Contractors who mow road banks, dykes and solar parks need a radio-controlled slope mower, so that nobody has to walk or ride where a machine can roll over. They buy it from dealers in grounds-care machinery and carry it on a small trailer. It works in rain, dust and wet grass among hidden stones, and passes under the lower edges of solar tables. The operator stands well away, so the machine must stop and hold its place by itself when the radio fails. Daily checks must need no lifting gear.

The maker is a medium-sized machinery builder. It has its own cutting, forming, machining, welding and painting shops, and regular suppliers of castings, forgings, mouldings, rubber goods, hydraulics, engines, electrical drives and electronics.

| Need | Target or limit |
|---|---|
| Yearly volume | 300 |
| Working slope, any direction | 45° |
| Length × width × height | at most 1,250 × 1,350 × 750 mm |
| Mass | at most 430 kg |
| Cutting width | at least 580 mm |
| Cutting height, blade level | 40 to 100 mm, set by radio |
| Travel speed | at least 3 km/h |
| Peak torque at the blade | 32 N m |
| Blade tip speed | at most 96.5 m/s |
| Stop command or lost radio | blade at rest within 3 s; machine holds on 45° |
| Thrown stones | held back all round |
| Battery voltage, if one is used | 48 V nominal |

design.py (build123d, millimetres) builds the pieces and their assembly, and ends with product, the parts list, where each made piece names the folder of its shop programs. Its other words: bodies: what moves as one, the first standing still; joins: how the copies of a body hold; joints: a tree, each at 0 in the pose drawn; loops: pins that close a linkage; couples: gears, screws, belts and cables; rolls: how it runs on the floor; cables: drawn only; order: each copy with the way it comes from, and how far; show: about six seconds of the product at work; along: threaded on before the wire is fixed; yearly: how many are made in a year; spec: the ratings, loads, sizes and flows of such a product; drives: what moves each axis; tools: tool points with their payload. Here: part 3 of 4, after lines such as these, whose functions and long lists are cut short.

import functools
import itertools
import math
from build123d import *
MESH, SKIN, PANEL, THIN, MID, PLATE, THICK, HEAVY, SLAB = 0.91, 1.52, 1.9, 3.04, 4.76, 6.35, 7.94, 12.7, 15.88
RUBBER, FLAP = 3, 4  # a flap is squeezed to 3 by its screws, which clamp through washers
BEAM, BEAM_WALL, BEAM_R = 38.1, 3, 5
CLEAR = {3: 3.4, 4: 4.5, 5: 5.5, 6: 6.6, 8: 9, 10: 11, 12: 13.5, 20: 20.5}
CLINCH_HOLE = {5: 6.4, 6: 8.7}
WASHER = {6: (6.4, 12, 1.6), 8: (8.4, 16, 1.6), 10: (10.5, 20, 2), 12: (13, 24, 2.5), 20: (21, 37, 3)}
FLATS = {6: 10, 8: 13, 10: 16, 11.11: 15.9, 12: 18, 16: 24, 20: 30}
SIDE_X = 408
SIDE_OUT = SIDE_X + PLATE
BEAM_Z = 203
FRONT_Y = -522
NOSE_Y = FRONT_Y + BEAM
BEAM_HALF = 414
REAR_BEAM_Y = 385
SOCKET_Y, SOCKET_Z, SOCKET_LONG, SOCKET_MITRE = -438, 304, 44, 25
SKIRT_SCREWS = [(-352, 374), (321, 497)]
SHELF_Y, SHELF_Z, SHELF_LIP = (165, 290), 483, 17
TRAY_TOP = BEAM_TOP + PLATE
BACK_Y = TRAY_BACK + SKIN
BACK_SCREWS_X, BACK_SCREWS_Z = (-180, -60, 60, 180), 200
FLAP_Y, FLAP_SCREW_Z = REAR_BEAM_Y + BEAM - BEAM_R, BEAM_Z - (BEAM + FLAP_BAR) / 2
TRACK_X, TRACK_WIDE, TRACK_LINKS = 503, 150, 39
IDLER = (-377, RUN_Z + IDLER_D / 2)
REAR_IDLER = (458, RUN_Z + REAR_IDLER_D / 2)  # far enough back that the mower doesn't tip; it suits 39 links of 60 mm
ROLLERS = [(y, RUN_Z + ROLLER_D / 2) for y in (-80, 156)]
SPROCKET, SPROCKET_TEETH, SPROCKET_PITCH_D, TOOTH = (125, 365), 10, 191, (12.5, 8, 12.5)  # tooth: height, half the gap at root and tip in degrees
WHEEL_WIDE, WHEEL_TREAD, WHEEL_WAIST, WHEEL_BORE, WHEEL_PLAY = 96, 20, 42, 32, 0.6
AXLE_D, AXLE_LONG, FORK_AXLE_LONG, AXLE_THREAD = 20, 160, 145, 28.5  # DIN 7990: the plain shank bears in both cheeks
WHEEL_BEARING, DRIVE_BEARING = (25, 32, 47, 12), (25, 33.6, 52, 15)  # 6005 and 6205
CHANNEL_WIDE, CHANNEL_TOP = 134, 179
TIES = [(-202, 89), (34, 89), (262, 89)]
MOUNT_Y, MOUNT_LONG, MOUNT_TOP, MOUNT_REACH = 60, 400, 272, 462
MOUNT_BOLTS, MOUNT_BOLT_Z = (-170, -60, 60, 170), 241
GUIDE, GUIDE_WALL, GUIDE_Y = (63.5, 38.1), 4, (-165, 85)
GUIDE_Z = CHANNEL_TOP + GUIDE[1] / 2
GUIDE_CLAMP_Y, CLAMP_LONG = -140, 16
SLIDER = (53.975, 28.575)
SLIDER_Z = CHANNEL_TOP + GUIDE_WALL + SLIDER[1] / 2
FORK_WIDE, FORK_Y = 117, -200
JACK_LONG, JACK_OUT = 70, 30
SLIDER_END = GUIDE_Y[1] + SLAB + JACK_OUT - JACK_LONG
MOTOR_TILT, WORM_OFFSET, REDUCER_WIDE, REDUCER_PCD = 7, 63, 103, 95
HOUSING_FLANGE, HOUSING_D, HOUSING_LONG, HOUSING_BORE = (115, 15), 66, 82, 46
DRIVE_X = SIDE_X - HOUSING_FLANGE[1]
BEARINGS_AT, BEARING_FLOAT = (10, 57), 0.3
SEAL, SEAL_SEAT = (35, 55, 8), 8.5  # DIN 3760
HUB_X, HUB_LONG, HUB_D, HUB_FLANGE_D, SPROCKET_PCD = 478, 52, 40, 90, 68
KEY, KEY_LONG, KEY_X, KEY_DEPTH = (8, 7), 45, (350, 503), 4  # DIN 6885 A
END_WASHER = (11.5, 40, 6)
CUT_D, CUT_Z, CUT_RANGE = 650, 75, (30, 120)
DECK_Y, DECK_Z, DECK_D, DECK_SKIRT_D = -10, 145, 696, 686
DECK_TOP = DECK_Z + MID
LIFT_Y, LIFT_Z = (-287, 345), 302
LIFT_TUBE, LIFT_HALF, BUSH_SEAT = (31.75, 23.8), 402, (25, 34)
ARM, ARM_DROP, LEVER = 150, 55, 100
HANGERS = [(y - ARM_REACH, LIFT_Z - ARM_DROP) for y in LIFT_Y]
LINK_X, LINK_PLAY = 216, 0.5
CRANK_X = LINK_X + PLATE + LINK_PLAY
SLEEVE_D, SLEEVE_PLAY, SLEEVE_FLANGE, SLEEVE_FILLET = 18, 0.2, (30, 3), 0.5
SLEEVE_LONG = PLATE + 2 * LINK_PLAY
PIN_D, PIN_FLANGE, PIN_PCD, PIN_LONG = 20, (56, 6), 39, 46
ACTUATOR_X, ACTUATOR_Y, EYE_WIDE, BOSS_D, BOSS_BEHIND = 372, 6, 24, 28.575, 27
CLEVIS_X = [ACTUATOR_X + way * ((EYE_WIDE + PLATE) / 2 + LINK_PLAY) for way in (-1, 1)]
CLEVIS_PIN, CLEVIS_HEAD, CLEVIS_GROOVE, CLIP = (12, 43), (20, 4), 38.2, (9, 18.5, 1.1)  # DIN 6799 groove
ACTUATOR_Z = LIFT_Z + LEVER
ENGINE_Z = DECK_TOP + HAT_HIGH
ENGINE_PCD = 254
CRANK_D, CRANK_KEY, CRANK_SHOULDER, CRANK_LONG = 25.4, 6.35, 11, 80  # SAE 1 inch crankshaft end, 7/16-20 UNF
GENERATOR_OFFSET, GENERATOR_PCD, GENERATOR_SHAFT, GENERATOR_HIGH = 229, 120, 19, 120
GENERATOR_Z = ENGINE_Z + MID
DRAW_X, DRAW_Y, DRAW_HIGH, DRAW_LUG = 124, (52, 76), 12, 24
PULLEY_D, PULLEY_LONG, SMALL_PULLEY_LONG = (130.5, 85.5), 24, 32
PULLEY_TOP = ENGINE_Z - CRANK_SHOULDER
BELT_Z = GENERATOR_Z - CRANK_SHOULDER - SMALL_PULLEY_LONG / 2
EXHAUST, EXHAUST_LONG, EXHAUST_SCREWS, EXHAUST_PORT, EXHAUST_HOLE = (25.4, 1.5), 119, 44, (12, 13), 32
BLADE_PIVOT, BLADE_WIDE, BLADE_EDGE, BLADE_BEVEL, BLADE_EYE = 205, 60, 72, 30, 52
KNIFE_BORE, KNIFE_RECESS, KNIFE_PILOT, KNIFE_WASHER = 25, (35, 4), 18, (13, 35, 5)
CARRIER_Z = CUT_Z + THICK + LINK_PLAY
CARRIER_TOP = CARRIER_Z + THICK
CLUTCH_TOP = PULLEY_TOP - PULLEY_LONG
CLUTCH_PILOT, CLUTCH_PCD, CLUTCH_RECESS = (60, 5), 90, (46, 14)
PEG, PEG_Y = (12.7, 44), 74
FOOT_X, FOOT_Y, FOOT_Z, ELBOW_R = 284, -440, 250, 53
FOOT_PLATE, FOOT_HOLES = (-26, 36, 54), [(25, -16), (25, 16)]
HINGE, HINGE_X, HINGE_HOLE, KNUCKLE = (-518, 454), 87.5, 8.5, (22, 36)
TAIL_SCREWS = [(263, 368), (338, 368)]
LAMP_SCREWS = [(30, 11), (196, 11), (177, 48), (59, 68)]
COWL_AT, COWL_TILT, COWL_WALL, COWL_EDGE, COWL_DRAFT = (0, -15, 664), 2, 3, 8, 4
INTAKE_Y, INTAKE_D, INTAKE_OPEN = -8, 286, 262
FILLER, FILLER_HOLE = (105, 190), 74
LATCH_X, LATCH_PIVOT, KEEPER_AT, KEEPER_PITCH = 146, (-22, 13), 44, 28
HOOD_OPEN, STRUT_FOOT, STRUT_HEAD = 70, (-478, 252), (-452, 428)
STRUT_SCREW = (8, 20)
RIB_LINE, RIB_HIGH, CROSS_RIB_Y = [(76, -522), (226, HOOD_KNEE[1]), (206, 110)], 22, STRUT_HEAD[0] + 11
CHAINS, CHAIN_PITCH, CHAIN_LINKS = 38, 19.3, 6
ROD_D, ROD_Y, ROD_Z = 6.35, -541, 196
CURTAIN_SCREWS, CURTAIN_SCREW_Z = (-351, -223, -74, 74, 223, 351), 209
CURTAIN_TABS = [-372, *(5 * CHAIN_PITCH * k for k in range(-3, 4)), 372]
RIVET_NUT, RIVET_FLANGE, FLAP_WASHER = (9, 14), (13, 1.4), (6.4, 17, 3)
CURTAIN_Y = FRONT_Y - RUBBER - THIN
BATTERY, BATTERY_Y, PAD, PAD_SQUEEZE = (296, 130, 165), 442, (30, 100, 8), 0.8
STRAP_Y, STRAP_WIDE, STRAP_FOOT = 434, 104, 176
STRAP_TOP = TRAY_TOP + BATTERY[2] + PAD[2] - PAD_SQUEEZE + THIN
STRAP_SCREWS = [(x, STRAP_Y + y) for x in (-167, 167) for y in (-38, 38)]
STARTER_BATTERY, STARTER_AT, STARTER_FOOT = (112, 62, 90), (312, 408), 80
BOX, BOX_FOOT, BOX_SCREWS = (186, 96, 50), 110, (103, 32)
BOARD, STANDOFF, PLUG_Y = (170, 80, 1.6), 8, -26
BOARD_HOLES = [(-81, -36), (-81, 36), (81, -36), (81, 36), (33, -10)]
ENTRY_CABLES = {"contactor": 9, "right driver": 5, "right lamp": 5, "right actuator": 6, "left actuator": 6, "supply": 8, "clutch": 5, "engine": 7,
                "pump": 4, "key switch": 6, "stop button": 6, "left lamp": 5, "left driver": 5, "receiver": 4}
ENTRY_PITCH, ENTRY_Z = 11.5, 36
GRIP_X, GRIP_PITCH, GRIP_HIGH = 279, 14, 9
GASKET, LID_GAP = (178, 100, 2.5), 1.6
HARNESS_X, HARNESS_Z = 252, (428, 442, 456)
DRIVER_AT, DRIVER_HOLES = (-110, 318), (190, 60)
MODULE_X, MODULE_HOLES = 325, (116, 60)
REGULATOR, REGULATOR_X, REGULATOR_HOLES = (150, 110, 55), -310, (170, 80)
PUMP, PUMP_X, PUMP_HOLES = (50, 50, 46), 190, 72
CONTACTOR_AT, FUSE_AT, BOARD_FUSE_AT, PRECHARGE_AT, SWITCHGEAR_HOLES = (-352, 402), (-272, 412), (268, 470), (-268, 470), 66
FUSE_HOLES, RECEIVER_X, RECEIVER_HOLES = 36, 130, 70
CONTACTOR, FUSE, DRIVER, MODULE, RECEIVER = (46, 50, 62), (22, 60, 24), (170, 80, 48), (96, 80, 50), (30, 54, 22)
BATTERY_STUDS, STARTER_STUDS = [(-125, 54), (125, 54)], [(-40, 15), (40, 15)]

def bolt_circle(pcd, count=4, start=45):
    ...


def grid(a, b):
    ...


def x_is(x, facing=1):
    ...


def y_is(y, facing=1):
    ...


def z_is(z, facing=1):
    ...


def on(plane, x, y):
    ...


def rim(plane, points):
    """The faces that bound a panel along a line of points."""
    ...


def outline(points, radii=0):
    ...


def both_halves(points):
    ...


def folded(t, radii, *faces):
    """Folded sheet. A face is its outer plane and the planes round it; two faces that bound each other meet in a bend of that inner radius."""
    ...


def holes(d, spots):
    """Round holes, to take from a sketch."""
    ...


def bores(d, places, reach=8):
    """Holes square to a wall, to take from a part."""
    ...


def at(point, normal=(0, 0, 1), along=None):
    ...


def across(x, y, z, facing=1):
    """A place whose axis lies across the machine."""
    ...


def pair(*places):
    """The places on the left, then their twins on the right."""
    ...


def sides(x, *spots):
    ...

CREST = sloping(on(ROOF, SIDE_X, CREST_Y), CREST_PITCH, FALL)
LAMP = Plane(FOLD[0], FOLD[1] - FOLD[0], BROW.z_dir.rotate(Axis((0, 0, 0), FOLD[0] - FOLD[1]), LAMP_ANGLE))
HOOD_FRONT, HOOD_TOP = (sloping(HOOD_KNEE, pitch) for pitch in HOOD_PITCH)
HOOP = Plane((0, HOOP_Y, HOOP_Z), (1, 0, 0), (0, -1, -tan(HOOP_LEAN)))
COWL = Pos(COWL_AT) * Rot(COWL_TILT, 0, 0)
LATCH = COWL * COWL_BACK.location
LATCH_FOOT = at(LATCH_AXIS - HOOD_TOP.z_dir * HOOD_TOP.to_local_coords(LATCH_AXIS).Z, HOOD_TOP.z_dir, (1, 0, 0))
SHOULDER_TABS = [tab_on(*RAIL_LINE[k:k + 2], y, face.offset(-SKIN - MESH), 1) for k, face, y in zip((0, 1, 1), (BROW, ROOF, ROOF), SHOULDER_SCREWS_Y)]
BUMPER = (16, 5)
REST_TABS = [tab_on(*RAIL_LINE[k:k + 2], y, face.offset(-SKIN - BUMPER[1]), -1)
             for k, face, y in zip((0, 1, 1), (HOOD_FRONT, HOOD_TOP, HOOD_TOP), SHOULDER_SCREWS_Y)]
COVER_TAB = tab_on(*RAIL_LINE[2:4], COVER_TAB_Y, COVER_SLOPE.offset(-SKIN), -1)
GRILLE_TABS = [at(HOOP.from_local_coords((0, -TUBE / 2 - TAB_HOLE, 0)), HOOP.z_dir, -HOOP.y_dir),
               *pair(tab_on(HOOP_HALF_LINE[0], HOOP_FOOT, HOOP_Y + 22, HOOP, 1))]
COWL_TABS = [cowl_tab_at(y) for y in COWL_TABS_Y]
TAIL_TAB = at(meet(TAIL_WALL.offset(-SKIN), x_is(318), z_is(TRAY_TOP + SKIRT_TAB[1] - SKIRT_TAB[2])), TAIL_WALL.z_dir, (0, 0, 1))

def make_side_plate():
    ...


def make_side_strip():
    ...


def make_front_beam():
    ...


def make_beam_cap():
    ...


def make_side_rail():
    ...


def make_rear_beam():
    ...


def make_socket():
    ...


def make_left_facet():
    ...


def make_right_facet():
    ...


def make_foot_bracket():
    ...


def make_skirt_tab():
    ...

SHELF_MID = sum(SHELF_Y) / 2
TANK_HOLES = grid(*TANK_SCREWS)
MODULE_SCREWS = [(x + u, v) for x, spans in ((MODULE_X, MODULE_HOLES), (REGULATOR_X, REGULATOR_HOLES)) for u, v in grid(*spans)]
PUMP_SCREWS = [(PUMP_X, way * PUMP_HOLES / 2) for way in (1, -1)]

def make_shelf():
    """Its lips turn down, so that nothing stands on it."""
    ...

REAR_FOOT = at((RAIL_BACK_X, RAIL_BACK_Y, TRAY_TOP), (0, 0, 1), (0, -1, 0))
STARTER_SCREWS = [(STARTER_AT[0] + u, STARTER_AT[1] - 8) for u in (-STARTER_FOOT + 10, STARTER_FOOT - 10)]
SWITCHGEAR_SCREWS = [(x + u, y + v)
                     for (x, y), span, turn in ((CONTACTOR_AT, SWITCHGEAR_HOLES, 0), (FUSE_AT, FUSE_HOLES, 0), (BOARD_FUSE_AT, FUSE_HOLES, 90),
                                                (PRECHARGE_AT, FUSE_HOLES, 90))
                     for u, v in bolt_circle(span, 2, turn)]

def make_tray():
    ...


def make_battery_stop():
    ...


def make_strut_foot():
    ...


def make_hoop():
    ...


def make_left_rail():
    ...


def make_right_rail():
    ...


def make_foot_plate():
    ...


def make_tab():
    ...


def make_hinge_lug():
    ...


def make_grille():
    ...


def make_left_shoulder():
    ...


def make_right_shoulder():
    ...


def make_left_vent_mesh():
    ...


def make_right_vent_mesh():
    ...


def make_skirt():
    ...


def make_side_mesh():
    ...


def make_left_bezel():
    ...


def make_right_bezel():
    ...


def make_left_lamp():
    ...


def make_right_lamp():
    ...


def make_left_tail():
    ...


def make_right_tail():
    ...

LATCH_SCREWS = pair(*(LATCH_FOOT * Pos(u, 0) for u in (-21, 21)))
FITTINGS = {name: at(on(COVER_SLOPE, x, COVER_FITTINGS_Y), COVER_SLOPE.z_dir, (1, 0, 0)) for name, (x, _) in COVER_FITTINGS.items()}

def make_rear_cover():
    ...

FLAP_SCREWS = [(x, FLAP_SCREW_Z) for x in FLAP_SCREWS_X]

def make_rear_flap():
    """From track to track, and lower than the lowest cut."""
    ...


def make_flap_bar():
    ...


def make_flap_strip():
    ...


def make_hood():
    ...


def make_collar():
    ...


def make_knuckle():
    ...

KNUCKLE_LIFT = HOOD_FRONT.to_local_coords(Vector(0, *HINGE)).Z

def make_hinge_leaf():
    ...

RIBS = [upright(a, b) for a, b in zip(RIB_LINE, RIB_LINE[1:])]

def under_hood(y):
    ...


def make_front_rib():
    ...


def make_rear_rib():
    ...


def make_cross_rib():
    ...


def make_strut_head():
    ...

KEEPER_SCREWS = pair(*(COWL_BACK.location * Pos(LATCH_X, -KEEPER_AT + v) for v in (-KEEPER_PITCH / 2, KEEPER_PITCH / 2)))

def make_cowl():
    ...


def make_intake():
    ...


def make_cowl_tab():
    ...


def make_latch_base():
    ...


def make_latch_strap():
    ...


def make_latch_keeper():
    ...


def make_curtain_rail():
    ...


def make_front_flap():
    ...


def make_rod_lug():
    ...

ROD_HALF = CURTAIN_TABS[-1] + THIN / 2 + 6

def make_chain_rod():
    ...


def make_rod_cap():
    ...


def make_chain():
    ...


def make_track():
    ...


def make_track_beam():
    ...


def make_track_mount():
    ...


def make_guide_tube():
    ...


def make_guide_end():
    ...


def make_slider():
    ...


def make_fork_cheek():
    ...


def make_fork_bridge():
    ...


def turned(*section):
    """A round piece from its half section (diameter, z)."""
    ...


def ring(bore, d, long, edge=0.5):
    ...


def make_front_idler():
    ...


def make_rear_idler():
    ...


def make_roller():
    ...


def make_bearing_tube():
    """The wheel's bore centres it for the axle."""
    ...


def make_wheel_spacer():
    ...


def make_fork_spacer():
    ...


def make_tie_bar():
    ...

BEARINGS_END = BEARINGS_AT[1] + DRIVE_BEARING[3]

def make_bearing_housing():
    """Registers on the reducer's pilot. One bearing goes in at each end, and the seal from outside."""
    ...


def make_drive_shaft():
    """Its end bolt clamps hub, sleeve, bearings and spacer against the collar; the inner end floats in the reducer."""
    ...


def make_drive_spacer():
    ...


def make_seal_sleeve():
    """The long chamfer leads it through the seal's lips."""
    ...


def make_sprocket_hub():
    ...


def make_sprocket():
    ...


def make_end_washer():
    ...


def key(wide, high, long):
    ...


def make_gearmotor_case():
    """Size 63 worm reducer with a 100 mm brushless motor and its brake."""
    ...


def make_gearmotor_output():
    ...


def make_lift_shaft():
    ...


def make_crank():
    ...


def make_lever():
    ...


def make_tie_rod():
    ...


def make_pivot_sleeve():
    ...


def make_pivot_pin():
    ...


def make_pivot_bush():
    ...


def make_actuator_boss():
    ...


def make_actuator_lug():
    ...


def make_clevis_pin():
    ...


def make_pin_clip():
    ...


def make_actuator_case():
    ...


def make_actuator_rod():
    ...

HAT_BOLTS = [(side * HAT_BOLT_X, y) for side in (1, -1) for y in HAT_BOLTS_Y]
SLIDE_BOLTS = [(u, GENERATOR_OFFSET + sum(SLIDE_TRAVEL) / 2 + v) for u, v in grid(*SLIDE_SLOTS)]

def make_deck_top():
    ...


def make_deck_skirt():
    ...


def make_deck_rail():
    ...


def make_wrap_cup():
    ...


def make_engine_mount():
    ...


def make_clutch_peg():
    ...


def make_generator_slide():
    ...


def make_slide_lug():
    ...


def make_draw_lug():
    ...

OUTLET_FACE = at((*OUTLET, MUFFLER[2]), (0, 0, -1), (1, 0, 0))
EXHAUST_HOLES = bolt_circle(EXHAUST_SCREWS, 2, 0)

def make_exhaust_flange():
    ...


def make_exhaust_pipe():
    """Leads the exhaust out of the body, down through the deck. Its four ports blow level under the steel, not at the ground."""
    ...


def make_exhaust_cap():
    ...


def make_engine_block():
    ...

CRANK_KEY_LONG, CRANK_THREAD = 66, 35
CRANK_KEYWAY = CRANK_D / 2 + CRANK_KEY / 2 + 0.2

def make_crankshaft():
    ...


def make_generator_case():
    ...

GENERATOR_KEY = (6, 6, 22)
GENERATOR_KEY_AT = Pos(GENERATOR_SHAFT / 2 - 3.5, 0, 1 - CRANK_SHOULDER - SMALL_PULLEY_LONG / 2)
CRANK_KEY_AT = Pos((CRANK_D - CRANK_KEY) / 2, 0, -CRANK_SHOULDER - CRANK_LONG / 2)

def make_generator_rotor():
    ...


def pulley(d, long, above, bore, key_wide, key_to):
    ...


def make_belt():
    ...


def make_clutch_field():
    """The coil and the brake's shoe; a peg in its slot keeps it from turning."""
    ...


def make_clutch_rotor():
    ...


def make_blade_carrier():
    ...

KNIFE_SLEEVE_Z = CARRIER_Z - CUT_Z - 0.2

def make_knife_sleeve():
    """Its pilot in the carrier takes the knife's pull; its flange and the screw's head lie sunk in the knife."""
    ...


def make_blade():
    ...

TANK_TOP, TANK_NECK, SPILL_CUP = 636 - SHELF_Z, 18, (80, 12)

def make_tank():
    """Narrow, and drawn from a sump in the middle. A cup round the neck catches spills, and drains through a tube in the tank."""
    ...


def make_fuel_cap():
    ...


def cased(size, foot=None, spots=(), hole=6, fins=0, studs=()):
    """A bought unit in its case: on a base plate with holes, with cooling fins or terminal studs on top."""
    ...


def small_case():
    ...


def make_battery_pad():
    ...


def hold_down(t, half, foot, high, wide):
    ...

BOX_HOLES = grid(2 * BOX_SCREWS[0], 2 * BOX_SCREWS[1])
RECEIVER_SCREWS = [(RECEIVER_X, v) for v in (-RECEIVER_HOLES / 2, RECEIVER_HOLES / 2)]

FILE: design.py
def make_battery_strap():
    high = STRAP_TOP - TRAY_TOP
    with BuildPart() as part:
        add(hold_down(THIN, BATTERY[0] / 2 + THIN + 0.5, STRAP_FOOT, high, STRAP_WIDE))
        add(bores(CLEAR[6], [Pos(x, y - STRAP_Y) for x, y in STRAP_SCREWS]), mode=Mode.SUBTRACT)
        add(bores(CLINCH_HOLE[5], [Pos(*p, high) for p in BOX_HOLES + RECEIVER_SCREWS]), mode=Mode.SUBTRACT)
        add(bores(34, [Pos(x, y + BATTERY_Y - STRAP_Y, high) for x, y in BATTERY_STUDS]), mode=Mode.SUBTRACT)  # clear of the lugs and their boots
    return part.part


def make_starter_strap():
    with BuildPart() as part:
        add(hold_down(PANEL, STARTER_BATTERY[0] / 2 + PANEL + 0.5, STARTER_FOOT, STARTER_BATTERY[2] + PANEL, 22))
        add(bores(CLEAR[6], [Pos(x - STARTER_AT[0], 0) for x, _ in STARTER_SCREWS]), mode=Mode.SUBTRACT)
    return part.part


ENTRY_X = {name: (k - (len(ENTRY_CABLES) - 1) / 2) * ENTRY_PITCH for k, name in enumerate(ENTRY_CABLES)}
ENTRY_WIDE, WALL_TOP = len(ENTRY_CABLES) * ENTRY_PITCH, BOX[2] - SKIN - LID_GAP


def make_box_base():
    long, wide, high = BOX
    floor, walls = z_is(0, -1), [y_is(way * wide / 2, way) for way in (1, -1)]
    half, inside = long / 2 - SKIN - 0.3, wide / 2 - 2 * SKIN - 2
    end = [(half, wide / 2), (half, inside), (BOX_FOOT, inside), (BOX_FOOT, -inside), (half, -inside), (half, -wide / 2)]
    with BuildPart() as part:
        add(folded(SKIN, SKIN, (floor, [walls[0], *rim(floor, end), walls[1], *rim(floor, [(-x, -y) for x, y in end])]),
                   *((wall, [floor, x_is(half), z_is(WALL_TOP), x_is(-half)]) for wall in walls)))
        add(bores(CLEAR[5], [Pos(*p) for p in BOX_HOLES]) + bores(4.2, [Pos(*p) for p in BOARD_HOLES]), mode=Mode.SUBTRACT)
        with BuildSketch(Plane.XZ.offset(wide / 2)):  # open at the top: the cables drop in with their plugs on
            add(outline(both_halves([(ENTRY_WIDE / 2 + 2, ENTRY_Z - 8), (ENTRY_WIDE / 2 + 2, high)]), [3, 0, 0, 3]))
        extrude(amount=2 * SKIN, both=True, mode=Mode.SUBTRACT)
    return part.part


def make_box_lid():
    long, wide, high = BOX
    with BuildPart() as part:
        add(hold_down(SKIN, long / 2, BOX_FOOT, high - SKIN, wide + 4))
        add(bores(CLEAR[5], [Pos(*p) for p in BOX_HOLES]), mode=Mode.SUBTRACT)
    return part.part


def make_entry_seal():
    """A rubber comb that grips each cable by a tenth of its diameter."""
    with BuildPart() as part:
        with BuildSketch():
            add(outline(both_halves([(ENTRY_WIDE / 2 + 10, -17), (ENTRY_WIDE / 2 + 10, WALL_TOP - ENTRY_Z)]), [3, 0, 0, 3]))
            for name, d in ENTRY_CABLES.items():
                with Locations((ENTRY_X[name], 0)):
                    Circle(0.9 * d / 2, mode=Mode.SUBTRACT)
                    Rectangle(1, BOX[2], align=(Align.CENTER, Align.MIN), mode=Mode.SUBTRACT)
        extrude(amount=RUBBER)
    return part.part


def make_lid_gasket():
    with BuildPart() as part:
        with BuildSketch():
            RectangleRounded(*GASKET[:2], 2)
        extrude(amount=GASKET[2])
    return part.part


def make_cable_grip():
    with BuildPart() as part:
        with BuildSketch(Plane.XZ):
            RectangleRounded(2 * GRIP_PITCH + 4, 2 * GRIP_HIGH - 1, 1, align=(Align.CENTER, Align.MIN))
            with Locations(*((way * GRIP_PITCH / 2, GRIP_HIGH) for way in (1, -1))):
                Circle(4, mode=Mode.SUBTRACT)
                Rectangle(5, GRIP_HIGH, align=(Align.CENTER, Align.MIN), mode=Mode.SUBTRACT)
        extrude(amount=10, both=True)
    return part.part


def make_cable_clip():
    top = SHELF_Z - THIN
    with BuildPart() as part:
        Box(24, 40, 3, align=(Align.CENTER, Align.CENTER, Align.MAX))
        with BuildSketch(Plane.XZ):
            RectangleRounded(14, top - HARNESS_Z[0] + 8, 1, align=(Align.CENTER, Align.MAX))
            with Locations(*((0, z - top) for z in HARNESS_Z)):
                Circle(3, mode=Mode.SUBTRACT)
                Rectangle(10, 3.5, align=(Align.MIN, Align.CENTER), mode=Mode.SUBTRACT)
        extrude(amount=6, both=True)
    return part.part


def make_control_board():
    with BuildPart() as part:
        with BuildSketch():
            Rectangle(*BOARD[:2])
            add(holes(3.2, BOARD_HOLES), mode=Mode.SUBTRACT)
        extrude(amount=BOARD[2])
    return part.part


def panel_fitting(*head):
    """A 22 mm panel switch (IEC 60947-5-1): its contact block behind the panel, its head in front."""
    return turned((0, -48), (20, -48), (20, -14), (22, -14), (22, 0), *head)


def make_antenna():
    return turned((0, -12), (6, -12), (6, 0), (16, 0), (16, 8), (10, 14), (8, 60), (0, 62))


def make_strut_tube():
    with BuildPart() as part:
        add(turned((0, 6), (8, 6), (8, 15), (18, 19), (18, 135), (8.1, 135), (8.1, 22), (0, 22)))
        add(bores(16, [across(0, 0, 0)], STRUT_SCREW[1] / 2 - 0.5))
        add(bores(8.1, [across(0, 0, 0)], STRUT_SCREW[1]), mode=Mode.SUBTRACT)
    return part.part


def make_strut_rod():
    with BuildPart() as part:
        add(turned((0, -6), (8, -6), (8, -150), (0, -150)))
        add(bores(16, [across(0, 0, 0)], STRUT_SCREW[1] / 2 - 0.5))
        add(bores(8.1, [across(0, 0, 0)], STRUT_SCREW[1]), mode=Mode.SUBTRACT)
    return part.part


# ================================================================ standard parts
HEX_HEAD = {6: 4, 8: 5.3, 10: 6.4, 11.11: 7.1, 12: 7.5, 16: 10, 20: 13}
LOCK_NUT = {8: (6.8, 9.2), 10: (8.4, 11.4), 12: (10.8, 14.4), 20: (18, 24)}
CAP_HEAD = {3: (5.5, 2.5), 5: (8.5, 4), 6: (10, 5), 8: (13, 6), 10: (16, 8), 12: (18, 10)}
BUTTON_HEAD = {5: (9.5, 2.75, 3), 6: (10.5, 3.3, 4)}
COUNTERSUNK_HEAD = 26.88  # ISO 10642, M12


def hexagon(flats, high):
    with BuildPart() as part:
        with BuildSketch():
            RegularPolygon(flats / 2, 6, major_radius=False)
        extrude(amount=high)
    return part.part


@functools.cache
def hex_bolt(d, long):
    with BuildPart() as part:
        add(hexagon(FLATS[d], HEX_HEAD[d]))
        Cylinder(d / 2, long, align=(Align.CENTER, Align.CENTER, Align.MAX))
    return part.part


def socketed(shape, top, flats, deep):
    with BuildPart() as part:
        add(shape)
        add(hexagon(flats, deep).moved(Pos(0, 0, top - deep)), mode=Mode.SUBTRACT)
    return part.part


@functools.cache
def cap_screw(d, long):
    head, flats = CAP_HEAD[d]
    return socketed(turned((0, -long), (d, -long), (d, 0), (head, 0), (head, d), (0, d)), d, flats, 0.55 * d)


@functools.cache
def button_screw(d, long):
    head, high, flats = BUTTON_HEAD[d]
    return socketed(turned((0, -long), (d, -long), (d, 0), (head, 0), (head, 0.5), (0.9 * head, 0.4 * high), (0.68 * head, 0.78 * high),
                           (0.46 * head, high), (0, high)), high, flats, 2)


def countersunk_screw(d, long):
    return socketed(turned((0, -long), (d, -long), (d, (d - COUNTERSUNK_HEAD) / 2), (COUNTERSUNK_HEAD, 0), (0, 0)), 0, 8, 4.3)


def axle_bolt(long):
    with BuildPart() as part:
        add(hexagon(FLATS[AXLE_D], HEX_HEAD[AXLE_D]))
        add(turned((0, -long), (AXLE_D - 3, -long), (AXLE_D, 1.5 - long), (AXLE_D, 0), (0, 0)))
    return part.part


def shoulder_screw(d, long, thread, thread_long):
    """ISO 7379, from the end of its shoulder."""
    head, high = 1.5 * d, 0.75 * d
    return socketed(turned((0, -thread_long), (thread, -thread_long), (thread, 0), (d - 0.02, 0), (d - 0.02, long), (head, long), (head, long + high),
                           (0, long + high)), long + high, d / 2, d / 3)


@functools.cache
def nut(d, high, total=0):
    with BuildPart() as part:
        add(hexagon(FLATS[d], high))
        if total:
            add(turned((d, high), (0.94 * FLATS[d], high), (0.8 * FLATS[d], total), (d, total)))
        Hole(d / 2)
    return part.part


def lock_nut(d):
    return nut(d, *LOCK_NUT[d])


def washer(d):
    return ring(*WASHER[d], 0)


def clinch_nut(d, body, high):
    return turned((d, -0.9), (CLINCH_HOLE[d], -0.9), (CLINCH_HOLE[d], 0), (body, 0), (body, high), (d, high))

def make_rivet_nut():
    (body, long), (flange, thick) = RIVET_NUT, RIVET_FLANGE
    return turned((6, -long), (body, -long), (body, 0), (flange, 0), (flange, thick), (7, thick), (7, 8 - long), (6, 8 - long))


def inner_ring(size):
    return ring(size[0], size[1], size[3], 0)


def outer_ring(size):
    return ring(size[1] + 0.2, size[2], size[3], 0.3)


# ================================================================ where each copy stands
FLIP = Rot(180, 0, 0)


def up(z, *places):
    return [place * Pos(0, 0, z) for place in places]


def under(z, *places):
    return [place * Pos(0, 0, -z) * FLIP for place in places]


def spread(spots, *places):
    return [place * Pos(*spot) for place in places for spot in spots]


def on_tracks(*places):
    return [Pos(side * TRACK_X, 0, 0) * place for side in (1, -1) for place in places]


def either_end(half, spots):
    return on_tracks(*(across(side * half, *spot, side) for spot in spots for side in (1, -1)))


def ribs(plane):
    twin = Plane(pair(plane.location)[1])
    return [plane.location, at(twin.origin, -twin.z_dir, twin.x_dir)]


def forward(x, y, z):
    return at((x, y, z), (0, -1, 0), (1, 0, 0))


def rearward(x, y, z):
    return at((x, y, z), (0, 1, 0), (1, 0, 0))


AXLES = [IDLER, *ROLLERS, REAR_IDLER]
DRIVES = pair(across(DRIVE_X, *SPROCKET))
HOUSINGS = pair(DRIVES[0] * Rot(0, 0, -MOTOR_TILT))
FRONT_FEET, REAR_FEET = pair(forward(FOOT_X, FOOT_Y, FOOT_Z)), pair(REAR_FOOT)
SKIRT_TABS = pair(*(at((SIDE_X, y, z), (1, 0, 0), (0, 0, 1)) for y, z in SKIRT_SCREWS), TAIL_TAB)
TAIL_HOLES = pair(*(at(on(CREST, *p), CREST.z_dir, CREST.x_dir) for p in TAIL_SCREWS))
BACK_HOLES = [rearward(x, BACK_Y, BACK_SCREWS_Z) for x in BACK_SCREWS_X]
TAB_SEATS = up(SKIN + MESH, *pair(*SHOULDER_TABS)) + up(SKIN, *pair(COVER_TAB), *GRILLE_TABS)
PANEL_SEATS = up(SKIN, *SKIRT_TABS) + BACK_HOLES
FLAP_SEATS = [rearward(x, FLAP_Y, z) for x, z in FLAP_SCREWS]
CURTAIN_SEATS = [forward(x, FRONT_Y, CURTAIN_SCREW_Z) for x in CURTAIN_SCREWS]
KNUCKLES = pair(across(HINGE_X, *HINGE))
LUG_X = KNUCKLE[1] / 2 + LINK_PLAY + PLATE / 2
STRUT_X = STRUT_SCREW[1] / 2
STRUT_WAY = Vector(0, *STRUT_FOOT) - Vector(0, *STRUT_HEAD)
TIE_PINS = [(y, LIFT_Z + LEVER) for y in LIFT_Y]
LINK_PINS = pair(*(across(CRANK_X - PLATE / 2, *p, -1) for p in HANGERS + TIE_PINS))
PIVOTS = pair(*(across(SIDE_OUT, y, LIFT_Z) for y in LIFT_Y))
CLEVIS_PINS = pair(*(at((CLEVIS_X[0] - PLATE / 2, y, ACTUATOR_Z), (1, 0, 0), (0, 0, -1)) for y in (ACTUATOR_Y, LIFT_Y[0])))
DECK, ENGINE, GENERATOR = Pos(0, DECK_Y, 0), Pos(0, DECK_Y, ENGINE_Z), Pos(0, DECK_Y + GENERATOR_OFFSET, GENERATOR_Z)
DRAW_LUGS = [GENERATOR * forward(DRAW_X, y, DRAW_HIGH) for y in DRAW_Y]
BLADES = [DECK * Rot(0, 0, angle) * Pos(BLADE_PIVOT, 0, 0) for angle in (0, 180)]
SLEEVE_HEAD = SLEEVE_LONG + SLEEVE_FLANGE[1]
SHAFT_ENDS = [*up(HUB_X + HUB_LONG - DRIVE_X, *DRIVES), *under(CRANK_SHOULDER + SMALL_PULLEY_LONG, GENERATOR),
              *under(-CARRIER_TOP - CLUTCH_RECESS[1], DECK)]
STRAP, SHELF, TRAY = Pos(0, STRAP_Y, STRAP_TOP), Pos(0, SHELF_MID, SHELF_Z), Pos(0, 0, TRAY_TOP)
DRIVERS = pair(across(SIDE_X, *DRIVER_AT, -1))
UNIT_FOOT = 4

AT = {
    # frame
    "Side plate": sides(SIDE_X + PLATE / 2),
    "Side strip": sides(SIDE_OUT + MID / 2),
    "Front beam": [Pos(0, FRONT_Y + BEAM / 2, BEAM_Z)],
    "Beam cap": pair(at((BEAM_HALF - BEAM / 2, FRONT_Y + BEAM / 2, BEAM_Z), (1, -1, 0), (1, 1, 0))),
    "Side rail": pair(rearward(SIDE_X - BEAM / 2, NOSE_Y, BEAM_Z)),
    "Rear beam": [across(0, REAR_BEAM_Y + BEAM / 2, BEAM_Z)],
    "Left facet": [Pos()], "Right facet": [Pos()], "Tray": [Pos()],
    "Socket": sides(SIDE_OUT + BEAM / 2, (SOCKET_Y, SOCKET_Z)),
    "Foot bracket": pair(rearward(FOOT_X, FOOT_Y, FOOT_Z)),
    "Skirt tab": SKIRT_TABS,
    "Shelf": [SHELF * Rot(0, 0, 90)],
    "Actuator boss": pair(across(CLEVIS_X[0] - PLATE, ACTUATOR_Y + BOSS_BEHIND, ACTUATOR_Z)),
    "Actuator lug": [Pos(side * x, ACTUATOR_Y, ACTUATOR_Z) for side in (1, -1) for x in CLEVIS_X],
    "Flap bar": [forward(0, FLAP_Y, 0)],
    "Battery stop": [forward(x, y + way * (size[1] + THIN + 1) / 2, TRAY_TOP)
                     for (x, y), size in (((0, BATTERY_Y), BATTERY), (STARTER_AT, STARTER_BATTERY)) for way in (1, -1)],
    "Strut foot": [Pos(STRUT_X, *STRUT_FOOT)],
    # cage
    "Hoop": [Pos()], "Left rail": [Pos()], "Right rail": [Pos()],
    "Foot plate": FRONT_FEET + REAR_FEET,
    "Tab": pair(*SHOULDER_TABS, *REST_TABS, COVER_TAB) + GRILLE_TABS,
    "Hinge lug": [Pos(side * HINGE_X + way * LUG_X, *HINGE) for side in (1, -1) for way in (1, -1)],
    "Foot bolt": under(PLATE, *spread(FOOT_HOLES, *FRONT_FEET, *REAR_FEET)),
    "Bumper": under(0, *pair(*REST_TABS)),
    "Grille": [HOOP.location],
    "Tab washer": TAB_SEATS,
    "Tab bolt": up(WASHER[8][2], *TAB_SEATS),
    # body panels
    "Left shoulder": [Pos()], "Right shoulder": [Pos()], "Left vent mesh": [Pos()], "Right vent mesh": [Pos()],
    "Left tail": [Pos()], "Right tail": [Pos()], "Rear cover": [Pos()],
    "Skirt": sides(SIDE_X + SKIN / 2),
    "Side mesh": sides(SIDE_X - MESH / 2),
    "Left bezel": pair(LAMP.location)[:1], "Right bezel": pair(LAMP.location)[1:],
    "Left lamp": up(-SKIN, *pair(LAMP.location))[:1], "Right lamp": up(-SKIN, *pair(LAMP.location))[1:],
    "Lamp screw": pair(*(LAMP.location * Pos(u, v, MESH) for u, v in LAMP_SCREWS)),
    "Panel washer": PANEL_SEATS,
    "Panel screw": up(WASHER[6][2], *PANEL_SEATS),
    "Tail nut": under(SKIN, *TAIL_HOLES),
    "Tail screw": up(SKIN, *TAIL_HOLES),
    "Rear flap": [forward(0, FLAP_Y + FLAP, 0)],
    "Flap washer": FLAP_SEATS,
    "Flap strip": [forward(0, FLAP_Y + RUBBER + THIN, 0)],
    "Flap screw": up(RUBBER + THIN, *FLAP_SEATS),
    # hood
    "Hood": [Pos()], "Collar": [Pos()],
    "Front rib": ribs(RIBS[0]), "Rear rib": ribs(RIBS[1]),
    "Cross rib": [forward(0, CROSS_RIB_Y, under_hood(CROSS_RIB_Y))],
    "Knuckle": KNUCKLES,
    "Hinge leaf": [at(place.position - HOOD_FRONT.z_dir * KNUCKLE_LIFT, -HOOD_FRONT.y_dir, (1, 0, 0)) for place in KNUCKLES],
    "Hinge bolt": under(LUG_X + PLATE / 2, *KNUCKLES),
    "Hinge nut": up(LUG_X + PLATE / 2, *KNUCKLES),
    "Strut head": [Pos(STRUT_X, *STRUT_HEAD)],
    "Gas strut tube": [at((0, *STRUT_HEAD), STRUT_WAY, (1, 0, 0))],
    "Gas strut rod": [at((0, *STRUT_FOOT), STRUT_WAY, (1, 0, 0))],
    "Strut screw": [across(STRUT_X, *p, -1) for p in (STRUT_FOOT, STRUT_HEAD)],
    "Cowl tab": pair(*COWL_TABS),
    "Cowl": [COWL],
    "Intake": [COWL * Pos(0, INTAKE_Y)],
    "Cowl screw": up(COWL_WALL + 0.1, *pair(COWL_TABS[1])),
    "Latch keeper": [LATCH * Pos(side * LATCH_X, -KEEPER_AT) for side in (1, -1)],
    "Keeper screw": under(COWL_WALL, *(COWL * place for place in KEEPER_SCREWS)),
    "Latch base": pair(LATCH_FOOT),
    "Latch strap": [LATCH * Pos(side * LATCH_X, -LATCH_PIVOT[0], LATCH_PIVOT[1]) for side in (1, -1)],
    "Latch nut": under(SKIN, *LATCH_SCREWS),
    "Latch screw": up(3, *LATCH_SCREWS),
    # chain curtain
    "Rivet nut": CURTAIN_SEATS,
    "Curtain washer": up(RIVET_FLANGE[1], *CURTAIN_SEATS),
    "Front flap": [forward(0, FRONT_Y, 0)],
    "Curtain rail": [forward(0, FRONT_Y - RUBBER, 0)],
    "Rod lug": [Pos(x, ROD_Y, ROD_Z) for x in CURTAIN_TABS],
    "Curtain screw": [forward(x, CURTAIN_Y, CURTAIN_SCREW_Z) for x in CURTAIN_SCREWS],
    "Chain rod": [across(0, ROD_Y, ROD_Z)],
    "Rod cap": pair(across(ROD_HALF - 6, ROD_Y, ROD_Z)),
    "Chain": [Pos((k - (CHAINS - 1) / 2) * CHAIN_PITCH, ROD_Y, ROD_Z) for k in range(CHAINS)],
    # track units
    "Track": on_tracks(Pos()), "Track beam": on_tracks(Pos()),
    "Fork cheek": on_tracks(*sides((FORK_WIDE - PLATE) / 2)),
    "Fork bridge": on_tracks(forward(0, FORK_Y, GUIDE_Z)),
    "Track mount": pair(at((SIDE_OUT, MOUNT_Y, CHANNEL_TOP), along=(1, 0, 0))),
    "Mount bolt": pair(*(across(SIDE_OUT + PLATE, MOUNT_Y + y, MOUNT_BOLT_Z) for y in MOUNT_BOLTS)),
    "Mount nut": pair(*(across(SIDE_X, MOUNT_Y + y, MOUNT_BOLT_Z, -1) for y in MOUNT_BOLTS)),
    "Guide tube": on_tracks(forward(0, GUIDE_Y[1], GUIDE_Z)),
    "Guide end": on_tracks(forward(0, GUIDE_Y[1] + SLAB, GUIDE_Z)),
    "Slider": on_tracks(forward(0, SLIDER_END, SLIDER_Z)),
    "Jack screw": on_tracks(rearward(0, SLIDER_END + JACK_LONG, GUIDE_Z)),
    "Jack nut": on_tracks(rearward(0, GUIDE_Y[1] + SLAB, GUIDE_Z)),
    "Clamp nut": on_tracks(Pos(0, GUIDE_CLAMP_Y, GUIDE_Z + GUIDE[1] / 2)),
    "Clamp screw": on_tracks(Pos(0, GUIDE_CLAMP_Y, SLIDER_Z + SLIDER[1] / 2 + CLAMP_LONG)),
    "Tie bar": on_tracks(*(across(0, *p) for p in TIES)),
    "Tie screw": either_end(CHANNEL_WIDE / 2, TIES),
    "Front idler": on_tracks(across(0, *IDLER)),
    "Roller": on_tracks(*(across(0, *p) for p in ROLLERS)),
    "Rear idler": on_tracks(across(0, *REAR_IDLER)),
    "Wheel bearing inner": either_end(WHEEL_WIDE / 2 - WHEEL_BEARING[3], AXLES),
    "Wheel bearing outer": either_end(WHEEL_WIDE / 2 - WHEEL_BEARING[3], AXLES),
    "Bearing tube": on_tracks(*(across(WHEEL_BEARING[3] - WHEEL_WIDE / 2, *p) for p in AXLES)),
    "Fork spacer": either_end(WHEEL_WIDE / 2, AXLES[:1]),
    "Wheel spacer": either_end(WHEEL_WIDE / 2, AXLES[1:]),
    "Fork axle": pair(across(TRACK_X - FORK_WIDE / 2, *IDLER, -1)),
    "Axle": pair(*(across(TRACK_X - CHANNEL_WIDE / 2, *p, -1) for p in AXLES[1:])),
    "Axle washer": pair(across(TRACK_X + FORK_WIDE / 2, *IDLER)),
    "Axle nut": pair(across(TRACK_X + FORK_WIDE / 2 + WASHER[20][2], *IDLER), *(across(TRACK_X + CHANNEL_WIDE / 2, *p) for p in AXLES[1:])),
    # track drives
    "Gearmotor case": [place * Rot(-MOTOR_TILT, 0, 0) for place in sides(DRIVE_X - REDUCER_WIDE / 2, SPROCKET)],
    "Gearmotor output": up(-REDUCER_WIDE / 2, *DRIVES),
    "Bearing housing": HOUSINGS,
    "Housing screw": up(HOUSING_FLANGE[1], *spread(bolt_circle(REDUCER_PCD), *HOUSINGS)),
    "Drive screw": up(HOUSING_FLANGE[1] + PLATE, *spread(bolt_circle(REDUCER_PCD, start=0), *HOUSINGS)),
    "Drive shaft": DRIVES,
    "Drive bearing inner": spread([(0, 0, z) for z in BEARINGS_AT], *DRIVES),
    "Drive bearing outer": spread([(0, 0, z) for z in BEARINGS_AT], *DRIVES),
    "Drive spacer": up(BEARINGS_AT[0] + DRIVE_BEARING[3], *DRIVES),
    "Shaft seal": up(HOUSING_LONG - SEAL_SEAT, *DRIVES),
    "Seal sleeve": up(BEARINGS_END, *DRIVES),
    "Drive key": spread([(DRIVE_BEARING[0] / 2 - KEY_DEPTH, 0, x - DRIVE_X) for x in KEY_X], *DRIVES),
    "Sprocket hub": up(HUB_X - DRIVE_X, *DRIVES),
    "Sprocket": up(TRACK_X - SLAB / 2 - DRIVE_X, *DRIVES),
    "Sprocket screw": up(TRACK_X + SLAB / 2 - DRIVE_X, *spread(bolt_circle(SPROCKET_PCD), *DRIVES)),
    "End washer": SHAFT_ENDS,
    "End bolt": up(END_WASHER[2], *SHAFT_ENDS[:-1]),
    # lift
    "Lift shaft": [across(0, y, LIFT_Z) for y in LIFT_Y],
    "Crank": sides(CRANK_X, *((y, LIFT_Z) for y in LIFT_Y)),
    "Lever": [Pos(side * x, LIFT_Y[0], LIFT_Z) for side in (1, -1) for x in CLEVIS_X],
    "Pivot bush": up(LIFT_HALF - SIDE_OUT, *PIVOTS),
    "Pivot pin": PIVOTS,
    "Pin screw": up(PIN_FLANGE[1], *spread(bolt_circle(PIN_PCD, 2, 0), *PIVOTS)),
    "Tie rod": sides(LINK_X, TIE_PINS[0]),
    "Pivot sleeve": LINK_PINS,
    "Pivot bolt": up(SLEEVE_HEAD, *LINK_PINS),
    "Pivot nut": under(PLATE, *LINK_PINS),
    "Actuator case": sides(ACTUATOR_X, (ACTUATOR_Y, ACTUATOR_Z)),
    "Actuator rod": sides(ACTUATOR_X, TIE_PINS[0]),
    "Clevis pin": CLEVIS_PINS,
    "Pin clip": up(CLEVIS_GROOVE, *CLEVIS_PINS),
    # deck
    "Deck top": up(DECK_Z, DECK), "Deck skirt": up(DECK_Z, DECK), "Wrap cup": up(DECK_Z, DECK),
    "Deck rail": sides(LINK_X),
    "Engine mount": up(DECK_TOP, DECK),
    "Clutch peg": [ENGINE * Pos(0, PEG_Y, -1)],
    "Generator slide": up(-MID, GENERATOR),
    "Slide lug": DRAW_LUGS[:1], "Draw lug": DRAW_LUGS[1:],
    "Draw bolt": under(THICK, DRAW_LUGS[1]),
    "Slide nut": under(MID, *spread(SLIDE_BOLTS, ENGINE)),
    "Slide washer": up(MID, *spread(SLIDE_BOLTS, ENGINE)),
    "Slide bolt": up(MID + WASHER[8][2], *spread(SLIDE_BOLTS, ENGINE)),
    "Deck bolt": up(DECK_TOP + MID, *spread(HAT_BOLTS, DECK)),
    "Deck nut": under(-DECK_Z, *spread(HAT_BOLTS, DECK)),
    "Engine block": [ENGINE], "Crankshaft": [ENGINE], "Crank key": [ENGINE * CRANK_KEY_AT],
    "Engine bolt": under(MID, *spread(bolt_circle(ENGINE_PCD), ENGINE)),
    "Exhaust flange": [ENGINE * OUTLET_FACE], "Exhaust pipe": up(MID, ENGINE * OUTLET_FACE),
    "Exhaust cap": up(MID + EXHAUST_LONG, ENGINE * OUTLET_FACE),
    "Exhaust screw": up(MID, *spread(EXHAUST_HOLES, ENGINE * OUTLET_FACE)),
    "Generator case": [GENERATOR], "Generator rotor": [GENERATOR], "Generator key": [GENERATOR * GENERATOR_KEY_AT],
    "Generator washer": under(MID, *spread(bolt_circle(GENERATOR_PCD), GENERATOR)),
    "Generator bolt": under(MID + WASHER[8][2], *spread(bolt_circle(GENERATOR_PCD), GENERATOR)),
    "Engine pulley": up(BELT_Z, DECK), "Belt": up(BELT_Z, DECK),
    "Generator pulley": up(BELT_Z - GENERATOR_Z, GENERATOR),
    "Clutch field": up(CLUTCH_TOP, DECK), "Clutch rotor": up(CLUTCH_TOP, DECK),
    "Blade bolt": up(END_WASHER[2], SHAFT_ENDS[-1]),
    "Blade carrier": up(CARRIER_Z, DECK),
    "Carrier bolt": under(-CARRIER_Z, *spread(bolt_circle(CLUTCH_PCD), DECK)),
    "Blade": up(CUT_Z, *BLADES),
    "Knife sleeve": up(CARRIER_Z, *BLADES),
    "Knife screw": under(KNIFE_SLEEVE_Z - CARRIER_Z, *BLADES),
    "Knife washer": up(CARRIER_TOP, *BLADES),
    "Knife nut": up(CARRIER_TOP + KNIFE_WASHER[2], *BLADES),
    # tank and electrics
    "Tank": [SHELF],
    "Fuel pump": under(THIN, SHELF * Pos(PUMP_X, 0)),
    "Pump screw": under(THIN + UNIT_FOOT, *spread(PUMP_SCREWS, SHELF)),
    "Fuel cap": [Pos(*FILLER, SHELF_Z + TANK_TOP + TANK_NECK - 8)],
    "Battery": [TRAY * Pos(0, BATTERY_Y)],
    "Battery pad": [STRAP * Pos(side * 60, 0, -THIN - PAD[2]) for side in (1, -1)],
    "Battery strap": [TRAY * Pos(0, STRAP_Y)],
    "Starter battery": [TRAY * Pos(*STARTER_AT)],
    "Starter strap": [TRAY * Pos(STARTER_AT[0], STARTER_SCREWS[0][1])],
    "Contactor": [TRAY * Pos(*CONTACTOR_AT)],
    "Main fuse": [TRAY * Pos(*FUSE_AT)], "Board fuse": [TRAY * Pos(*BOARD_FUSE_AT) * Rot(0, 0, 90)],
    "Precharge relay": [TRAY * Pos(*PRECHARGE_AT) * Rot(0, 0, 90)],
    "Motor driver": DRIVERS,
    "Converter": [SHELF * Pos(MODULE_X, 0)], "Rectifier": [SHELF * Pos(REGULATOR_X, 0)],
    "Strap screw": up(THIN, *spread(STRAP_SCREWS, TRAY)),
    "Tray screw": up(PANEL, *spread(STARTER_SCREWS, TRAY)) + up(UNIT_FOOT, *spread(SWITCHGEAR_SCREWS, TRAY)),
    "Driver screw": up(UNIT_FOOT, *spread(grid(*DRIVER_HOLES), *DRIVERS)),
    "Shelf screw": up(5, *spread(TANK_HOLES, SHELF)) + up(UNIT_FOOT, *spread(MODULE_SCREWS, SHELF)),
    "Shelf nut": under(THIN, *spread(TANK_HOLES + MODULE_SCREWS, SHELF)) + spread(PUMP_SCREWS, SHELF),
    "Box nut": under(THIN, *spread(BOX_HOLES + RECEIVER_SCREWS, STRAP)),
    "Cable clip": sides(HARNESS_X, (SHELF_MID, SHELF_Z - THIN)),
    "Cable grip": [TRAY * Pos(GRIP_X, STARTER_SCREWS[0][1], STARTER_BATTERY[2] + PANEL)],
    "Lid gasket": up(BOX[2] - SKIN - GASKET[2], STRAP),
    "Box base": [STRAP],
    "Box lid": up(SKIN, STRAP),
    "Entry seal": [STRAP * forward(0, -BOX[1] / 2, ENTRY_Z)],
    "Standoff": spread(BOARD_HOLES, STRAP),
    "Control board": up(STANDOFF, STRAP),
    "Board screw": up(STANDOFF + BOARD[2], *spread(BOARD_HOLES, STRAP)),
    "Receiver": [STRAP * Pos(RECEIVER_X, 0)],
    "Box screw": up(2 * SKIN, *spread(BOX_HOLES, STRAP)) + up(UNIT_FOOT, *spread(RECEIVER_SCREWS, STRAP)),
    "Stop button": [FITTINGS["stop"]], "Main switch": [FITTINGS["switch"]], "Antenna": [FITTINGS["antenna"]],
    "Switch ring": under(SKIN, FITTINGS["stop"], FITTINGS["switch"]),
    "Antenna nut": under(SKIN, FITTINGS["antenna"]),
}


def copies(name, piece):
    return [place * piece for place in AT[name]]


if __name__ == "__main__":
    assembly = Compound(children=[
        *copies("Side plate", make_side_plate()),  # Side plate
        *copies("Side strip", make_side_strip()),  # Side strip
        *copies("Front beam", make_front_beam()),  # Front beam
        *copies("Beam cap", make_beam_cap()),  # Beam cap
        *copies("Side rail", make_side_rail()),  # Side rail
        *copies("Rear beam", make_rear_beam()),  # Rear beam
        *copies("Left facet", make_left_facet()),  # Left facet
        *copies("Right facet", make_right_facet()),  # Right facet
        *copies("Tray", make_tray()),  # Tray
        *copies("Socket", make_socket()),  # Socket
        *copies("Foot bracket", make_foot_bracket()),  # Foot bracket
        *copies("Skirt tab", make_skirt_tab()),  # Skirt tab
        *copies("Shelf", make_shelf()),  # Shelf
        *copies("Actuator boss", make_actuator_boss()),  # Actuator boss
        *copies("Actuator lug", make_actuator_lug()),  # Actuator lug
        *copies("Flap bar", make_flap_bar()),  # Flap bar
        *copies("Battery stop", make_battery_stop()),  # Battery stop
        *copies("Strut foot", make_strut_foot()),  # Strut foot
        *copies("Hoop", make_hoop()),  # Hoop
        *copies("Left rail", make_left_rail()),  # Left rail
        *copies("Right rail", make_right_rail()),  # Right rail
        *copies("Foot plate", make_foot_plate()),  # Foot plate
        *copies("Tab", make_tab()),  # Tab
        *copies("Hinge lug", make_hinge_lug()),  # Hinge lug
        *copies("Foot bolt", hex_bolt(8, 16)),  # Foot bolt
        *copies("Bumper", turned((0, 0), (BUMPER[0], 0), (13.4, -BUMPER[1]), (0, -BUMPER[1]))),  # Bumper
        *copies("Grille", make_grille()),  # Grille
        *copies("Tab washer", washer(8)),  # Tab washer
        *copies("Tab bolt", hex_bolt(8, 12)),  # Tab bolt
        *copies("Left shoulder", make_left_shoulder()),  # Left shoulder
        *copies("Right shoulder", make_right_shoulder()),  # Right shoulder
        *copies("Left tail", make_left_tail()),  # Left tail
        *copies("Right tail", make_right_tail()),  # Right tail
        *copies("Rear cover", make_rear_cover()),  # Rear cover
        *copies("Skirt", make_skirt()),  # Skirt
        *copies("Left bezel", make_left_bezel()),  # Left bezel
        *copies("Right bezel", make_right_bezel()),  # Right bezel
        *copies("Left vent mesh", make_left_vent_mesh()),  # Left vent mesh
        *copies("Right vent mesh", make_right_vent_mesh()),  # Right vent mesh
        *copies("Side mesh", make_side_mesh()),  # Side mesh
        *copies("Left lamp", make_left_lamp()),  # Left lamp
        *copies("Right lamp", make_right_lamp()),  # Right lamp
        *copies("Lamp screw", button_screw(5, 10)),  # Lamp screw
        *copies("Panel washer", washer(6)),  # Panel washer
        *copies("Panel screw", button_screw(6, 12)),  # Panel screw
        *copies("Tail nut", clinch_nut(6, 11, 4)),  # Tail nut
        *copies("Tail screw", button_screw(6, 8)),  # Tail screw
        *copies("Rear flap", make_rear_flap()),  # Rear flap
        *copies("Flap washer", ring(*FLAP_WASHER, 0)),  # Flap washer
        *copies("Flap strip", make_flap_strip()),  # Flap strip
        *copies("Flap screw", button_screw(6, 16)),  # Flap screw
        *copies("Hood", make_hood()),  # Hood
        *copies("Collar", make_collar()),  # Collar
        *copies("Front rib", make_front_rib()),  # Front rib
        *copies("Rear rib", make_rear_rib()),  # Rear rib
        *copies("Cross rib", make_cross_rib()),  # Cross rib
        *copies("Knuckle", make_knuckle()),  # Knuckle
        *copies("Hinge leaf", make_hinge_leaf()),  # Hinge leaf
        *copies("Strut head", make_strut_head()),  # Strut head
        *copies("Cowl tab", make_cowl_tab()),  # Cowl tab
        *copies("Hinge bolt", cap_screw(8, 60)),  # Hinge bolt
        *copies("Hinge nut", lock_nut(8)),  # Hinge nut
        *copies("Gas strut tube", make_strut_tube()),  # Gas strut tube
        *copies("Gas strut rod", make_strut_rod()),  # Gas strut rod
        *copies("Strut screw", shoulder_screw(*STRUT_SCREW, 6, 11)),  # Strut screw
        *copies("Cowl", make_cowl()),  # Cowl
        *copies("Intake", make_intake()),  # Intake
        *copies("Cowl screw", button_screw(5, 8)),  # Cowl screw
        *copies("Latch keeper", make_latch_keeper()),  # Latch keeper
        *copies("Keeper screw", button_screw(5, 10)),  # Keeper screw
        *copies("Latch base", make_latch_base()),  # Latch base
        *copies("Latch strap", make_latch_strap()),  # Latch strap
        *copies("Latch nut", clinch_nut(5, 8.7, 2)),  # Latch nut
        *copies("Latch screw", button_screw(5, 8)),  # Latch screw
        *copies("Front flap", make_front_flap()),  # Front flap
        *copies("Curtain rail", make_curtain_rail()),  # Curtain rail
        *copies("Rod lug", make_rod_lug()),  # Rod lug
        *copies("Rivet nut", make_rivet_nut()),  # Rivet nut
        *copies("Curtain washer", washer(6)),  # Curtain washer
        *copies("Curtain screw", button_screw(6, 20)),  # Curtain screw
        *copies("Chain rod", make_chain_rod()),  # Chain rod
        *copies("Rod cap", make_rod_cap()),  # Rod cap
        *copies("Chain", make_chain()),  # Chain
        *copies("Track", make_track()),  # Track
        *copies("Track beam", make_track_beam()),  # Track beam
        *copies("Track mount", make_track_mount()),  # Track mount
        *copies("Guide tube", make_guide_tube()),  # Guide tube
        *copies("Guide end", make_guide_end()),  # Guide end
        *copies("Fork cheek", make_fork_cheek()),  # Fork cheek
        *copies("Fork bridge", make_fork_bridge()),  # Fork bridge
        *copies("Slider", make_slider()),  # Slider
        *copies("Mount bolt", hex_bolt(12, 30)),  # Mount bolt
        *copies("Mount nut", lock_nut(12)),  # Mount nut
        *copies("Jack screw", hex_bolt(16, JACK_LONG)),  # Jack screw
        *copies("Jack nut", nut(16, 14.8)),  # Jack nut
        *copies("Clamp nut", nut(10, 8.4)),  # Clamp nut
        *copies("Clamp screw", hex_bolt(10, CLAMP_LONG)),  # Clamp screw
        *copies("Tie bar", make_tie_bar()),  # Tie bar
        *copies("Tie screw", cap_screw(12, 25)),  # Tie screw
        *copies("Front idler", make_front_idler()),  # Front idler
        *copies("Roller", make_roller()),  # Roller
        *copies("Rear idler", make_rear_idler()),  # Rear idler
        *copies("Wheel bearing inner", inner_ring(WHEEL_BEARING)),  # Wheel bearing inner
        *copies("Wheel bearing outer", outer_ring(WHEEL_BEARING)),  # Wheel bearing outer
        *copies("Bearing tube", make_bearing_tube()),  # Bearing tube
        *copies("Fork spacer", make_fork_spacer()),  # Fork spacer
        *copies("Wheel spacer", make_wheel_spacer()),  # Wheel spacer
        *copies("Fork axle", axle_bolt(FORK_AXLE_LONG)),  # Fork axle
        *copies("Axle", axle_bolt(AXLE_LONG)),  # Axle
        *copies("Axle washer", washer(20)),  # Axle washer
        *copies("Axle nut", lock_nut(20)),  # Axle nut
        *copies("Gearmotor case", make_gearmotor_case()),  # Gearmotor case
        *copies("Gearmotor output", make_gearmotor_output()),  # Gearmotor output
        *copies("Bearing housing", make_bearing_housing()),  # Bearing housing
        *copies("Housing screw", cap_screw(8, 30)),  # Housing screw
        *copies("Drive screw", cap_screw(8, 20)),  # Drive screw

        *copies("Drive shaft", make_drive_shaft()),  # Drive shaft
        *copies("Drive bearing inner", inner_ring(DRIVE_BEARING)),  # Drive bearing inner
        *copies("Drive bearing outer", outer_ring(DRIVE_BEARING)),  # Drive bearing outer
        *copies("Drive spacer", make_drive_spacer()),  # Drive spacer
        *copies("Shaft seal", ring(*SEAL, 0)),  # Shaft seal
        *copies("Seal sleeve", make_seal_sleeve()),  # Seal sleeve
        *copies("Drive key", key(*KEY, KEY_LONG)),  # Drive key
        *copies("Sprocket hub", make_sprocket_hub()),  # Sprocket hub
        *copies("Sprocket", make_sprocket()),  # Sprocket
        *copies("Sprocket screw", cap_screw(10, 30)),  # Sprocket screw
        *copies("End washer", make_end_washer()),  # End washer
        *copies("End bolt", hex_bolt(10, 25)),  # End bolt
        *copies("Lift shaft", make_lift_shaft()),  # Lift shaft
        *copies("Crank", make_crank()),  # Crank
        *copies("Lever", make_lever()),  # Lever
        *copies("Tie rod", make_tie_rod()),  # Tie rod
        *copies("Pivot bush", make_pivot_bush()),  # Pivot bush
        *copies("Pivot pin", make_pivot_pin()),  # Pivot pin
        *copies("Pin screw", button_screw(6, 12)),  # Pin screw
        *copies("Pivot sleeve", make_pivot_sleeve()),  # Pivot sleeve
        *copies("Pivot bolt", hex_bolt(12, 35)),  # Pivot bolt
        *copies("Pivot nut", lock_nut(12)),  # Pivot nut
        *copies("Actuator case", make_actuator_case()),  # Actuator case
        *copies("Actuator rod", make_actuator_rod()),  # Actuator rod
        *copies("Clevis pin", make_clevis_pin()),  # Clevis pin
        *copies("Pin clip", make_pin_clip()),  # Pin clip
        *copies("Deck top", make_deck_top()),  # Deck top
        *copies("Deck skirt", make_deck_skirt()),  # Deck skirt
        *copies("Wrap cup", make_wrap_cup()),  # Wrap cup
        *copies("Deck rail", make_deck_rail()),  # Deck rail
        *copies("Engine mount", make_engine_mount()),  # Engine mount
        *copies("Clutch peg", make_clutch_peg()),  # Clutch peg
        *copies("Generator slide", make_generator_slide()),  # Generator slide
        *copies("Slide lug", make_slide_lug()),  # Slide lug
        *copies("Draw lug", make_draw_lug()),  # Draw lug
        *copies("Draw bolt", hex_bolt(8, 60)),  # Draw bolt
        *copies("Slide nut", nut(8, 6.8)),  # Slide nut
        *copies("Slide washer", washer(8)),  # Slide washer
        *copies("Slide bolt", hex_bolt(8, 20)),  # Slide bolt
        *copies("Deck bolt", hex_bolt(10, 25)),  # Deck bolt
        *copies("Deck nut", lock_nut(10)),  # Deck nut
        *copies("Engine block", make_engine_block()),  # Engine block
        *copies("Crankshaft", make_crankshaft()),  # Crankshaft
        *copies("Crank key", key(CRANK_KEY, CRANK_KEY, CRANK_KEY_LONG)),  # Crank key
        *copies("Engine bolt", hex_bolt(10, 25)),  # Engine bolt
        *copies("Exhaust flange", make_exhaust_flange()),  # Exhaust flange
        *copies("Exhaust pipe", make_exhaust_pipe()),  # Exhaust pipe
        *copies("Exhaust cap", make_exhaust_cap()),  # Exhaust cap
        *copies("Exhaust screw", cap_screw(6, 16)),  # Exhaust screw
        *copies("Generator case", make_generator_case()),  # Generator case
        *copies("Generator rotor", make_generator_rotor()),  # Generator rotor
        *copies("Generator key", key(*GENERATOR_KEY)),  # Generator key
        *copies("Generator washer", washer(8)),  # Generator washer
        *copies("Generator bolt", hex_bolt(8, 20)),  # Generator bolt
        *copies("Engine pulley", pulley(PULLEY_D[0], PULLEY_LONG, PULLEY_TOP - BELT_Z, CRANK_D, CRANK_KEY, CRANK_KEYWAY)),  # Engine pulley
        *copies("Generator pulley", pulley(PULLEY_D[1], SMALL_PULLEY_LONG, SMALL_PULLEY_LONG / 2, GENERATOR_SHAFT, GENERATOR_KEY[0],
                                           GENERATOR_SHAFT / 2 + 2.8)),  # Generator pulley
        *copies("Belt", make_belt()),  # Belt
        *copies("Clutch field", make_clutch_field()),  # Clutch field
        *copies("Clutch rotor", make_clutch_rotor()),  # Clutch rotor
        *copies("Blade bolt", hex_bolt(11.11, 50.8)),  # Blade bolt
        *copies("Blade carrier", make_blade_carrier()),  # Blade carrier
        *copies("Carrier bolt", hex_bolt(10, 20)),  # Carrier bolt
        *copies("Blade", make_blade()),  # Blade
        *copies("Knife sleeve", make_knife_sleeve()),  # Knife sleeve
        *copies("Knife screw", countersunk_screw(12, 40)),  # Knife screw
        *copies("Knife washer", ring(*KNIFE_WASHER, 0)),  # Knife washer
        *copies("Knife nut", lock_nut(12)),  # Knife nut
        *copies("Tank", make_tank()),  # Tank
        *copies("Fuel cap", make_fuel_cap()),  # Fuel cap
        *copies("Fuel pump", cased(PUMP, (30, PUMP_HOLES + 14), [(0, v) for _, v in PUMP_SCREWS])),  # Fuel pump
        *copies("Pump screw", cap_screw(6, 12)),  # Pump screw
        *copies("Battery", cased(BATTERY, studs=BATTERY_STUDS)),  # Battery
        *copies("Battery pad", make_battery_pad()),  # Battery pad
        *copies("Battery strap", make_battery_strap()),  # Battery strap
        *copies("Starter battery", cased(STARTER_BATTERY, studs=STARTER_STUDS)),  # Starter battery
        *copies("Starter strap", make_starter_strap()),  # Starter strap
        *copies("Contactor", cased(CONTACTOR, (SWITCHGEAR_HOLES + 14, 30), [(way * SWITCHGEAR_HOLES / 2, 0) for way in (1, -1)],
                                   studs=[(0, -14), (0, 14)])),  # Contactor
        *copies("Board fuse", small_case()),  # Board fuse
        *copies("Main fuse", small_case()),  # Main fuse
        *copies("Precharge relay", small_case()),  # Precharge relay
        *copies("Motor driver", cased(DRIVER, (DRIVER_HOLES[0] + 14, DRIVER[1]), grid(*DRIVER_HOLES), fins=7)),  # Motor driver
